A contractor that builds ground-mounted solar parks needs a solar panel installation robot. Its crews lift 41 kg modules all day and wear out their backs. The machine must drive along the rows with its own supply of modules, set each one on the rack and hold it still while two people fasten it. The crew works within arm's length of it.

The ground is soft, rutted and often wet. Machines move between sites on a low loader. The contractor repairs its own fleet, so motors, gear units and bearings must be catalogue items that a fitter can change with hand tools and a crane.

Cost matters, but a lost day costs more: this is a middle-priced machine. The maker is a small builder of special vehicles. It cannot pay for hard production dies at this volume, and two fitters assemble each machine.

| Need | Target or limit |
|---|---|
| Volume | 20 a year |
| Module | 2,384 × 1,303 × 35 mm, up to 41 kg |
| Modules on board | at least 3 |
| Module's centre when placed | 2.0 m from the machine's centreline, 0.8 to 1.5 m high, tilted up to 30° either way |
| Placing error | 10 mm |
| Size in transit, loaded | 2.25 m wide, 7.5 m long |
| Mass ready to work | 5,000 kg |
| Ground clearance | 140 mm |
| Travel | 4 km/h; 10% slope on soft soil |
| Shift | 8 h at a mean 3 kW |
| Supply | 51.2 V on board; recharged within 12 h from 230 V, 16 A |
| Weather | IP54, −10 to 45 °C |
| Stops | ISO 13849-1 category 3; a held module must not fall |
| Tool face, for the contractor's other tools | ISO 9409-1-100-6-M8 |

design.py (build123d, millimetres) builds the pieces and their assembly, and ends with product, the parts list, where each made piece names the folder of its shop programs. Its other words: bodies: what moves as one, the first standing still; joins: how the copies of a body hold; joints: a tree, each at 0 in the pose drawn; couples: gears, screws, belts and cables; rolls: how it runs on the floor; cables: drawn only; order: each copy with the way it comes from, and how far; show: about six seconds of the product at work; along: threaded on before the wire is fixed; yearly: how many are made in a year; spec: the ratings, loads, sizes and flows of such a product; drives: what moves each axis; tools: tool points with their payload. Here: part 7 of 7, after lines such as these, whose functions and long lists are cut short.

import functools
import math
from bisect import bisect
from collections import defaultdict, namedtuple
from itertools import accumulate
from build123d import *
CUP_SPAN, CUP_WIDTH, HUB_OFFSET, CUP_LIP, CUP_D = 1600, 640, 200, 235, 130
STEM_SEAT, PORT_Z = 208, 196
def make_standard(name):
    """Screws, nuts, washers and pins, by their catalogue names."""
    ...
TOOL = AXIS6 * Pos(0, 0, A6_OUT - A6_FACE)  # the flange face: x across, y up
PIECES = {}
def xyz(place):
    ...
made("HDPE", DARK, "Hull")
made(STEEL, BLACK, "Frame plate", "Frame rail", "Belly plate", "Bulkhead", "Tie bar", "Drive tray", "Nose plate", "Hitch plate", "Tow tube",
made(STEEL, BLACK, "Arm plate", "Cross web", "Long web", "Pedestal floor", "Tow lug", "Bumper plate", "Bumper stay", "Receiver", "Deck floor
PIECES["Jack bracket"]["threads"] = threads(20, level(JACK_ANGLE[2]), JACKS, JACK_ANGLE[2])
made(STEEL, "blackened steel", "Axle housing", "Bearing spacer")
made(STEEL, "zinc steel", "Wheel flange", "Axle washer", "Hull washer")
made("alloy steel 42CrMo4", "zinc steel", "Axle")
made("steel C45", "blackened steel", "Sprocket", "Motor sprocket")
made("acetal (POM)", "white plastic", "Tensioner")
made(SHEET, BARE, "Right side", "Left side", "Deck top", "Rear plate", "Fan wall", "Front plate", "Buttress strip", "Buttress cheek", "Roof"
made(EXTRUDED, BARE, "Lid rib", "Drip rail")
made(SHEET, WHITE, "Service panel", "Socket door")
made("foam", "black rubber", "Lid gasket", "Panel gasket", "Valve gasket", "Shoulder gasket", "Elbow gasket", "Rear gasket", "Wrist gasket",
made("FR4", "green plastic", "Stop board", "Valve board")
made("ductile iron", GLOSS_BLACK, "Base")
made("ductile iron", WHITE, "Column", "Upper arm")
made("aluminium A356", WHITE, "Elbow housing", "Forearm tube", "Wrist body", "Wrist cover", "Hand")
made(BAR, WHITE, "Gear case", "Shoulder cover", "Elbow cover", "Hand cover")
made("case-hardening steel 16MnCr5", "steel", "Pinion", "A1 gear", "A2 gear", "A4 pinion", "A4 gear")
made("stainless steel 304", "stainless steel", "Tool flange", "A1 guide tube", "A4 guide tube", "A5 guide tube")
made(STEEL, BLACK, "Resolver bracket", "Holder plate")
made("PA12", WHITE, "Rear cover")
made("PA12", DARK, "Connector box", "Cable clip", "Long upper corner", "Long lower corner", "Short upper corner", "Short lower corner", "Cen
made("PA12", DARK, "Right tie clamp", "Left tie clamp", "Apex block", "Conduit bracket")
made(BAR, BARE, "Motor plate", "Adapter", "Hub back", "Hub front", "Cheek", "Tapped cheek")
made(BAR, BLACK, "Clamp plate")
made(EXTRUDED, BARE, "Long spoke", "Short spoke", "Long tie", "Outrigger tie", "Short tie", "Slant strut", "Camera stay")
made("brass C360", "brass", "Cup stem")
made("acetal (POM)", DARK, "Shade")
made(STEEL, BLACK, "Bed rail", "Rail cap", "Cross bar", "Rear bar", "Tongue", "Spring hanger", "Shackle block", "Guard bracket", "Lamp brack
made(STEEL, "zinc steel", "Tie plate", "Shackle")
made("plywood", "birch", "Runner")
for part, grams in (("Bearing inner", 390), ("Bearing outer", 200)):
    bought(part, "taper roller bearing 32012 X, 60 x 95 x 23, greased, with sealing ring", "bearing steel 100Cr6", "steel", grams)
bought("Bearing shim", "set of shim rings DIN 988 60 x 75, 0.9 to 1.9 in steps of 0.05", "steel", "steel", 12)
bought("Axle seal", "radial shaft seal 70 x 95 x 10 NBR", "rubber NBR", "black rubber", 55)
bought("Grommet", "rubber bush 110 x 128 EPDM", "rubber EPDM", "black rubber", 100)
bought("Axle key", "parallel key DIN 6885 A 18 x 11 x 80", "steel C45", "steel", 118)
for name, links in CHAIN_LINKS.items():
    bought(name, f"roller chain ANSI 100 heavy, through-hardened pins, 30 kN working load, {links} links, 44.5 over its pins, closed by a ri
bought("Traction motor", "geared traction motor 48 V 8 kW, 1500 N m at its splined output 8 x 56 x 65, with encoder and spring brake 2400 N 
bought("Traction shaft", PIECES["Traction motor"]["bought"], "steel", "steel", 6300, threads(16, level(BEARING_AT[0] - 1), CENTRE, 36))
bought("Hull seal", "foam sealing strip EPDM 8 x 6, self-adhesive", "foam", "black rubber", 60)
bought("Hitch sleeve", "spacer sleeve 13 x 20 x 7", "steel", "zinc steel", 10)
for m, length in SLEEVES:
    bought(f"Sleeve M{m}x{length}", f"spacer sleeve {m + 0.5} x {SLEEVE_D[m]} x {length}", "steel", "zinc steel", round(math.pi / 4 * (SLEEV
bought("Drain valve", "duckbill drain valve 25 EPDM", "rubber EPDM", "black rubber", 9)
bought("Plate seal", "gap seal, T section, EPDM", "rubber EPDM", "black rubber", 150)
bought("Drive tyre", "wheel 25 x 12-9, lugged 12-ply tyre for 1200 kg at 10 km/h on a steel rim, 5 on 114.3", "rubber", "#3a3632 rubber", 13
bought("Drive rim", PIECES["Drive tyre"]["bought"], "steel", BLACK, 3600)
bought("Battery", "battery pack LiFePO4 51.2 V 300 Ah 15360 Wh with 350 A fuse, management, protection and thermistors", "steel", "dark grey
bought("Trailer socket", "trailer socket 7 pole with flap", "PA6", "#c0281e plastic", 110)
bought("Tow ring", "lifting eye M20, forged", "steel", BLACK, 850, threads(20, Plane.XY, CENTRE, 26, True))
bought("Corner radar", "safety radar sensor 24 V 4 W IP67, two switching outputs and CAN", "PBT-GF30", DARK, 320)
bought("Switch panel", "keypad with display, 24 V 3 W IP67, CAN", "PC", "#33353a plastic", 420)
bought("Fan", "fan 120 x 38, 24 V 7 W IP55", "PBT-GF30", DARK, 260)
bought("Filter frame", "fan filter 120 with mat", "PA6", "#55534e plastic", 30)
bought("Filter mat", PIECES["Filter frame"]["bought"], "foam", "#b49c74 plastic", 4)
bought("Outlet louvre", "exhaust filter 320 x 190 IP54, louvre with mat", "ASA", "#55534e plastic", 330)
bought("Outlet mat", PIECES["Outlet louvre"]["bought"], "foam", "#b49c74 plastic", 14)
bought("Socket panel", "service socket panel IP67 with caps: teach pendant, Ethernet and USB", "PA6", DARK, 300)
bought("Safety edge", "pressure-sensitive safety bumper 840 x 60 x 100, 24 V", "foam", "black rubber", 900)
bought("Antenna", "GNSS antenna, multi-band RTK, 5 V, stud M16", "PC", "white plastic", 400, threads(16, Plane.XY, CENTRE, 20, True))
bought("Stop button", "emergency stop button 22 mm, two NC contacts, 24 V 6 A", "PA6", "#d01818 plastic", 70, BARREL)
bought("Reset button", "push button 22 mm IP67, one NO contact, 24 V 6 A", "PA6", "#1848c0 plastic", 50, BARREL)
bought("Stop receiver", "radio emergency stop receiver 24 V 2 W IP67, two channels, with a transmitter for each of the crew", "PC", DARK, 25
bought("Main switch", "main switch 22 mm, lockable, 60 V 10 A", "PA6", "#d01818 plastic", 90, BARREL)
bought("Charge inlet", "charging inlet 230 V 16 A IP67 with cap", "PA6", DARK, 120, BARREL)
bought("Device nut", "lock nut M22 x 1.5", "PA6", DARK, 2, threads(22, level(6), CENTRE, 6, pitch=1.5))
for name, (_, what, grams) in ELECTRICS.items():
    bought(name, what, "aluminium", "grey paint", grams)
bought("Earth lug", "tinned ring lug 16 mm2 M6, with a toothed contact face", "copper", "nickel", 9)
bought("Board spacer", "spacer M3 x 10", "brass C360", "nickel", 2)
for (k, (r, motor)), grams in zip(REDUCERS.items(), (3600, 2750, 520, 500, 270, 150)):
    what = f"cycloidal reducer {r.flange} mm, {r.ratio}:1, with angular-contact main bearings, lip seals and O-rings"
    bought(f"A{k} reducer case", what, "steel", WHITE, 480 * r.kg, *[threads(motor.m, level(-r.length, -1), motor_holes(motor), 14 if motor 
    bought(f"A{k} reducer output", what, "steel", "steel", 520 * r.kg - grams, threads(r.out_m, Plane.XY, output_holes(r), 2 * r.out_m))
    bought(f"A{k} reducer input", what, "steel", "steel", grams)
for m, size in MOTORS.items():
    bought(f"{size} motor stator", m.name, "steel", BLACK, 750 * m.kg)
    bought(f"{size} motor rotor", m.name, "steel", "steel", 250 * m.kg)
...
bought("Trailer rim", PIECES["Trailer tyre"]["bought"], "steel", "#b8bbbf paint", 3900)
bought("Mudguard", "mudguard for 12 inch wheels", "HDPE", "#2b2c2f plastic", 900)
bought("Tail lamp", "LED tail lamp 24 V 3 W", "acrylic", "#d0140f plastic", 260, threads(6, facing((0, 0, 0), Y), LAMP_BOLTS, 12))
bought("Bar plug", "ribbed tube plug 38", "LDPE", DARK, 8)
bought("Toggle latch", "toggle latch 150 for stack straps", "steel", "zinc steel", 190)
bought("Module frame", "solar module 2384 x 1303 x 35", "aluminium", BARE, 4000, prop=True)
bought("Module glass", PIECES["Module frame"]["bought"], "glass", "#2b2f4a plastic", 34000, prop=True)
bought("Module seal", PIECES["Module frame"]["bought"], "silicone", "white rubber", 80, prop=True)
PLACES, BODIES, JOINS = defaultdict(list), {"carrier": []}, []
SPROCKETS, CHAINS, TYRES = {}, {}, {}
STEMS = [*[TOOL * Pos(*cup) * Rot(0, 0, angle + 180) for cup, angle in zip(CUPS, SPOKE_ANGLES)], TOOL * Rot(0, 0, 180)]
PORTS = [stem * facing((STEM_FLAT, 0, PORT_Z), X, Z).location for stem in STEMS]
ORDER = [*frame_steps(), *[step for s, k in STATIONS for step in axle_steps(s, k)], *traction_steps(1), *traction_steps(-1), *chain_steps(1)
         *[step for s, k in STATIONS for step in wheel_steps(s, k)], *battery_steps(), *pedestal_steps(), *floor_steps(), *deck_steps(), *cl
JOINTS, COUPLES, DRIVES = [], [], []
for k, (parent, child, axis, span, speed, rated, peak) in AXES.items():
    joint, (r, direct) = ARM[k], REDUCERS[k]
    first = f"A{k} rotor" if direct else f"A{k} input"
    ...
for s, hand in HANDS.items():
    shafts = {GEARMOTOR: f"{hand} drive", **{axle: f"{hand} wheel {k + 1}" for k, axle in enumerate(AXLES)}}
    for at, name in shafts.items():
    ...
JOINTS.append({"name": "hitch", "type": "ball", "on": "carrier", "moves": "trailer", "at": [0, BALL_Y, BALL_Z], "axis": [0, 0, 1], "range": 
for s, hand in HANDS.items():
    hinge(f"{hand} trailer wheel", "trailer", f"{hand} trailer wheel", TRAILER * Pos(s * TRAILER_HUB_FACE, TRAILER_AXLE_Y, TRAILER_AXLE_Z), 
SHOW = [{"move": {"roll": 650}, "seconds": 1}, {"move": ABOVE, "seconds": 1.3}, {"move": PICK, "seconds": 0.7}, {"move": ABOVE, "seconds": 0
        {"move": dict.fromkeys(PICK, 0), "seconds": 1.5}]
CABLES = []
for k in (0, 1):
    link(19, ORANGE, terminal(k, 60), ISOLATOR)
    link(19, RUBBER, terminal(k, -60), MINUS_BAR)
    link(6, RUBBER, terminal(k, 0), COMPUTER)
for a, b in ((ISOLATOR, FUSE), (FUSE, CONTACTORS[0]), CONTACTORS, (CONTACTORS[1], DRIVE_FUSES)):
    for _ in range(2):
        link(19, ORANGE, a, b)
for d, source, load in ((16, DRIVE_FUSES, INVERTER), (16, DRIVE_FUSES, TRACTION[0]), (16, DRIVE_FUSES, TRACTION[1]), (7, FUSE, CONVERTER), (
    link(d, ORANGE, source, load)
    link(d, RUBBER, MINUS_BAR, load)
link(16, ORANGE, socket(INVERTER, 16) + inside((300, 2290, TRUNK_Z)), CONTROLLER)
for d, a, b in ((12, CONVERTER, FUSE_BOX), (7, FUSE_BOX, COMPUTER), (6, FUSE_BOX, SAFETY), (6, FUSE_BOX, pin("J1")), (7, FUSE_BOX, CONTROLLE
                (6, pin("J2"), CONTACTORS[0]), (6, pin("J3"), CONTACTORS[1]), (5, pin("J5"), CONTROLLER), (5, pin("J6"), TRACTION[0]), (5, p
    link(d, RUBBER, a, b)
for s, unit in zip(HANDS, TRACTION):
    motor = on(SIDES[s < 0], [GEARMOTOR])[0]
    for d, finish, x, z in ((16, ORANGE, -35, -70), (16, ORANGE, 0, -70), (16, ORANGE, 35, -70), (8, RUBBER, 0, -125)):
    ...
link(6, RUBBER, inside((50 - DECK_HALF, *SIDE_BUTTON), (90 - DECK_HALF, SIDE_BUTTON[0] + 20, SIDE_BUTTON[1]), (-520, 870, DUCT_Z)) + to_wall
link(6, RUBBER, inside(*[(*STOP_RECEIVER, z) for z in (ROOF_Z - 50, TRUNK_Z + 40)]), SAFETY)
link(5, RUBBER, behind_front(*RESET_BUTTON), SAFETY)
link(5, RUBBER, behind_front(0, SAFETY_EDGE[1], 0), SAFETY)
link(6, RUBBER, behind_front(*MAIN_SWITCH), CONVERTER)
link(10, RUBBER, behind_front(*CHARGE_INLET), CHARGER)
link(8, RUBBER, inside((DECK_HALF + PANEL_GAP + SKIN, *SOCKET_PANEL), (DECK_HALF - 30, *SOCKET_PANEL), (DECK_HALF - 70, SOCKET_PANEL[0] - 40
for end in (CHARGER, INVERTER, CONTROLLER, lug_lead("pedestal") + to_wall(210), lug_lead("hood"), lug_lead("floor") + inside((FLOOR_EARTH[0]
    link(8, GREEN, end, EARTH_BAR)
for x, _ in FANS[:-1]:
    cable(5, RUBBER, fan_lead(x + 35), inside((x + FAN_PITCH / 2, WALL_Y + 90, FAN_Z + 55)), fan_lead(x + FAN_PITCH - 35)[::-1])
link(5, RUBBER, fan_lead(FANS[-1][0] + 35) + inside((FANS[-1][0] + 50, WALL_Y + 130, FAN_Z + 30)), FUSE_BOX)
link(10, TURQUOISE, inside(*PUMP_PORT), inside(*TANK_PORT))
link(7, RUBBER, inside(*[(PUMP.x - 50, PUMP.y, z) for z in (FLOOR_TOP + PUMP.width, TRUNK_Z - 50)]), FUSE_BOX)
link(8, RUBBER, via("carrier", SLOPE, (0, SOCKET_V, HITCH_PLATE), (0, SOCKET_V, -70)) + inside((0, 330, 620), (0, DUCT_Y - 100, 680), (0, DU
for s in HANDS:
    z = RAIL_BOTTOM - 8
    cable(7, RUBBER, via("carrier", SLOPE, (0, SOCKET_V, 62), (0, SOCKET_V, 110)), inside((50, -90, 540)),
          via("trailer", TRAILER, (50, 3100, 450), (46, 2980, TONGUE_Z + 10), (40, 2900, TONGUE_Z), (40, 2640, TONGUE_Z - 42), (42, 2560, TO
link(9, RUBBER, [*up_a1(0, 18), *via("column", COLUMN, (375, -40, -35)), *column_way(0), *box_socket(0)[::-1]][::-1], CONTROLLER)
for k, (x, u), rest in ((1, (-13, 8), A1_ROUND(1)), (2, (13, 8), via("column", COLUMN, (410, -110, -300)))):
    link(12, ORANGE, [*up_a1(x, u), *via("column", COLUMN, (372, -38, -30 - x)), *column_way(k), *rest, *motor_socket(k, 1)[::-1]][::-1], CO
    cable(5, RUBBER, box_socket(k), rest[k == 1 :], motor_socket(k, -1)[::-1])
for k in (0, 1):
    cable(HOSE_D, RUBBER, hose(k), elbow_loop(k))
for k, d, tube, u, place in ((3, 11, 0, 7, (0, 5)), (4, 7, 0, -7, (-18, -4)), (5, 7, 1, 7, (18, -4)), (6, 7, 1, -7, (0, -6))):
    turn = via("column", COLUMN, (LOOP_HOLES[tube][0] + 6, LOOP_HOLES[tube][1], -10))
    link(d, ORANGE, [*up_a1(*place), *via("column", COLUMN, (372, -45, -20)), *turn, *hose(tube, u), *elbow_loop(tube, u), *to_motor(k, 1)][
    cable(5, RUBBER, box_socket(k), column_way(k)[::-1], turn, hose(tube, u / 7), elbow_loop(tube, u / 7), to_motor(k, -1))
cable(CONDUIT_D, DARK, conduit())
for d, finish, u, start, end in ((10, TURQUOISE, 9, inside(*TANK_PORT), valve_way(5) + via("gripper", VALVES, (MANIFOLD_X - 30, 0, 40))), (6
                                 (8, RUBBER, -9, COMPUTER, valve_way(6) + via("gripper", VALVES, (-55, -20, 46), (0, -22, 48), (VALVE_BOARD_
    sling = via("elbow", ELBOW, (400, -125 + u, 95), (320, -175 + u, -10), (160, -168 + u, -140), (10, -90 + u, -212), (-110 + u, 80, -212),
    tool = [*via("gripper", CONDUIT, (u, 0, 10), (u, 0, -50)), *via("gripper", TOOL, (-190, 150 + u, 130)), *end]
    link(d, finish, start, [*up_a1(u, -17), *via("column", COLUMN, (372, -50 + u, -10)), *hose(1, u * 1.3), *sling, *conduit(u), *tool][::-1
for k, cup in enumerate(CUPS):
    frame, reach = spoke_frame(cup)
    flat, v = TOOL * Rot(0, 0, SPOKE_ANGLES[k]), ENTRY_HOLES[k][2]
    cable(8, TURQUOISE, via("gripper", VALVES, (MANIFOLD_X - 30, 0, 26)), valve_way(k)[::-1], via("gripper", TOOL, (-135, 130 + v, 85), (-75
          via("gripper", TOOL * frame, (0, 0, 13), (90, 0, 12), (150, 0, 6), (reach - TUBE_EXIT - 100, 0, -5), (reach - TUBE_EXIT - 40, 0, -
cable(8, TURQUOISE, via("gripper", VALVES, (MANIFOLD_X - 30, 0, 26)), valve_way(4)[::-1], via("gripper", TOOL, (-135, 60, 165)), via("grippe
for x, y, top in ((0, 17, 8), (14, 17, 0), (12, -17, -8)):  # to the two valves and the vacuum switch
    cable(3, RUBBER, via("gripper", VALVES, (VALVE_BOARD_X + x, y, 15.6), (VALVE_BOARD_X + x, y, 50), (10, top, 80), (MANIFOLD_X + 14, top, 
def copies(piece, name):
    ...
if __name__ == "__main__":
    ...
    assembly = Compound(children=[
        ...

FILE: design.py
        *copies(make_standard("ISO4762 M20x55"), "Cap screw M20x55, thread lock"),  # Cap screw M20x55, thread lock
        *copies(make_standard("ISO4762 M8x25"), "Cap screw M8x25, thread lock"),  # Cap screw M8x25, thread lock
        *copies(make_standard("ISO4762 M16x50"), "Cap screw M16x50, thread lock"),  # Cap screw M16x50, thread lock
        *copies(make_standard("ISO4762 M5x16"), "Cap screw M5x16, thread lock"),  # Cap screw M5x16, thread lock
        *copies(make_standard("ISO4762 M6x16"), "Cap screw M6x16, thread lock"),  # Cap screw M6x16, thread lock
        *copies(make_standard("ISO4762 M10x40"), "Cap screw M10x40, thread lock"),  # Cap screw M10x40, thread lock
        *copies(make_standard("ISO4762 M8x60"), "Cap screw M8x60, thread lock"),  # Cap screw M8x60, thread lock
        *copies(make_standard("ISO4762 M8x20"), "Cap screw M8x20, thread lock"),  # Cap screw M8x20, thread lock
        *copies(make_standard("ISO4762 M10x30"), "Cap screw M10x30, thread lock"),  # Cap screw M10x30, thread lock
        *copies(make_standard("ISO4762 M5x14"), "Cap screw M5x14, thread lock"),  # Cap screw M5x14, thread lock
        *copies(make_standard("ISO2338 8x18"), "Dowel 8x18"),  # Dowel 8x18
        *copies(make_standard("ISO4762 M6x30"), "Cap screw M6x30, thread lock"),  # Cap screw M6x30, thread lock
        *copies(make_standard("ISO4762 M5x20"), "Cap screw M5x20, thread lock"),  # Cap screw M5x20, thread lock
        *copies(make_standard("ISO4762 M5x25"), "Cap screw M5x25, thread lock"),  # Cap screw M5x25, thread lock
        *copies(make_standard("ISO4762 M5x55"), "Cap screw M5x55, thread lock"),  # Cap screw M5x55, thread lock
        *copies(make_standard("ISO4762 M5x50"), "Cap screw M5x50, thread lock"),  # Cap screw M5x50, thread lock
        *copies(make_standard("ISO7040 M5"), "Lock nut M5"),  # Lock nut M5
        *copies(make_standard("ISO7089 M12"), "Washer M12"),  # Washer M12
        *copies(make_standard("ISO7040 M20"), "Lock nut M20"),  # Lock nut M20
        *copies(make_standard("TAPPING 4.8x45"), "Tapping screw 4.8x45"),  # Tapping screw 4.8x45
        *copies(make_standard("TAPPING 4.8x16"), "Tapping screw 4.8x16"),  # Tapping screw 4.8x16
        *copies(make_standard("TAPPING 2.9x9.5"), "Tapping screw 2.9x9.5"),  # Tapping screw 2.9x9.5
        *copies(make_standard("TAPPING 4.8x19"), "Tapping screw 4.8x19"),  # Tapping screw 4.8x19
        *copies(make_standard("ISO7380 M4x16"), "Button screw M4x16, thread lock"),  # Button screw M4x16, thread lock
        *copies(make_standard("ISO7089 M6"), "Washer M6"),  # Washer M6
        *copies(make_standard("ISO4762 M6x60"), "Cap screw M6x60, thread lock"),  # Cap screw M6x60, thread lock
        *copies(make_standard("ISO2338 8x30"), "Dowel 8x30"),  # Dowel 8x30
        *copies(make_standard("ISO4762 M8x35"), "Cap screw M8x35, thread lock"),  # Cap screw M8x35, thread lock
        *copies(make_standard("ISO4762 M5x12"), "Cap screw M5x12, thread lock"),  # Cap screw M5x12, thread lock
        *copies(make_standard("ISO7040 M10"), "Lock nut M10"),  # Lock nut M10
        *copies(make_standard("ISO4017 M12x70"), "Bolt M12x70, thread lock"),  # Bolt M12x70, thread lock
        *copies(make_standard("ISO7040 M12"), "Lock nut M12"),  # Lock nut M12
        *copies(make_standard("ISO4017 M12x80"), "Bolt M12x80, thread lock"),  # Bolt M12x80, thread lock
        *copies(make_standard("ISO4017 M12x16"), "Bolt M12x16, thread lock"),  # Bolt M12x16, thread lock
        *copies(make_standard("ISO4017 M10x20"), "Bolt M10x20, thread lock"),  # Bolt M10x20, thread lock
        *copies(make_standard("ISO4032 M10"), "Nut M10"),  # Nut M10
        *copies(make_standard("ISO4762 M6x12"), "Cap screw M6x12"),  # Cap screw M6x12
        *copies(make_standard("ISO4017 M10x55"), "Bolt M10x55, thread lock"),  # Bolt M10x55, thread lock
        *copies(make_standard("ISO7380 M5x14"), "Button screw M5x14, thread lock"),  # Button screw M5x14, thread lock
        *copies(make_standard("ISO4017 M12x55"), "Bolt M12x55, thread lock"),  # Bolt M12x55, thread lock
        *copies(make_standard("ISO4017 M12x90"), "Bolt M12x90, thread lock"),  # Bolt M12x90, thread lock
    ])

product = {
    "name": "Solar panel installation robot",
    "yearly": 20,
    "pieces": PIECES,
    "bodies": BODIES,
    "joins": JOINS,
    "joints": JOINTS,
    "couples": COUPLES,
    "drives": DRIVES,
    "rolls": {"along": [0, 1, 0], "wheels": [[wheel, *tyre] for wheel, tyre in TYRES.items()]},
    "tools": [{"on": "Centre cup-1", "at": xyz(TOOL * Pos(0, 0, CUP_LIP)), "payload_kg": 41}],
    "cables": CABLES,
    "order": ORDER,
    "show": SHOW,
    "spec": {"grams": 4536000, "volts": 51.2, "watts": 3000, "run_hours": 8, "ip": 54, "use": "vehicle, outdoor", "celsius": [-10, 45], "mates": [["Tool flange-1", "PCD 100"]],
             "flows": [{"of": "air", "bar": 0.6, "in": xyz(stem * Pos(0, 0, STEM_SEAT + 12)), "out": xyz(port * Pos(0, 0, 20)), "bore": 4} for stem, port in zip(STEMS, PORTS)]},
}
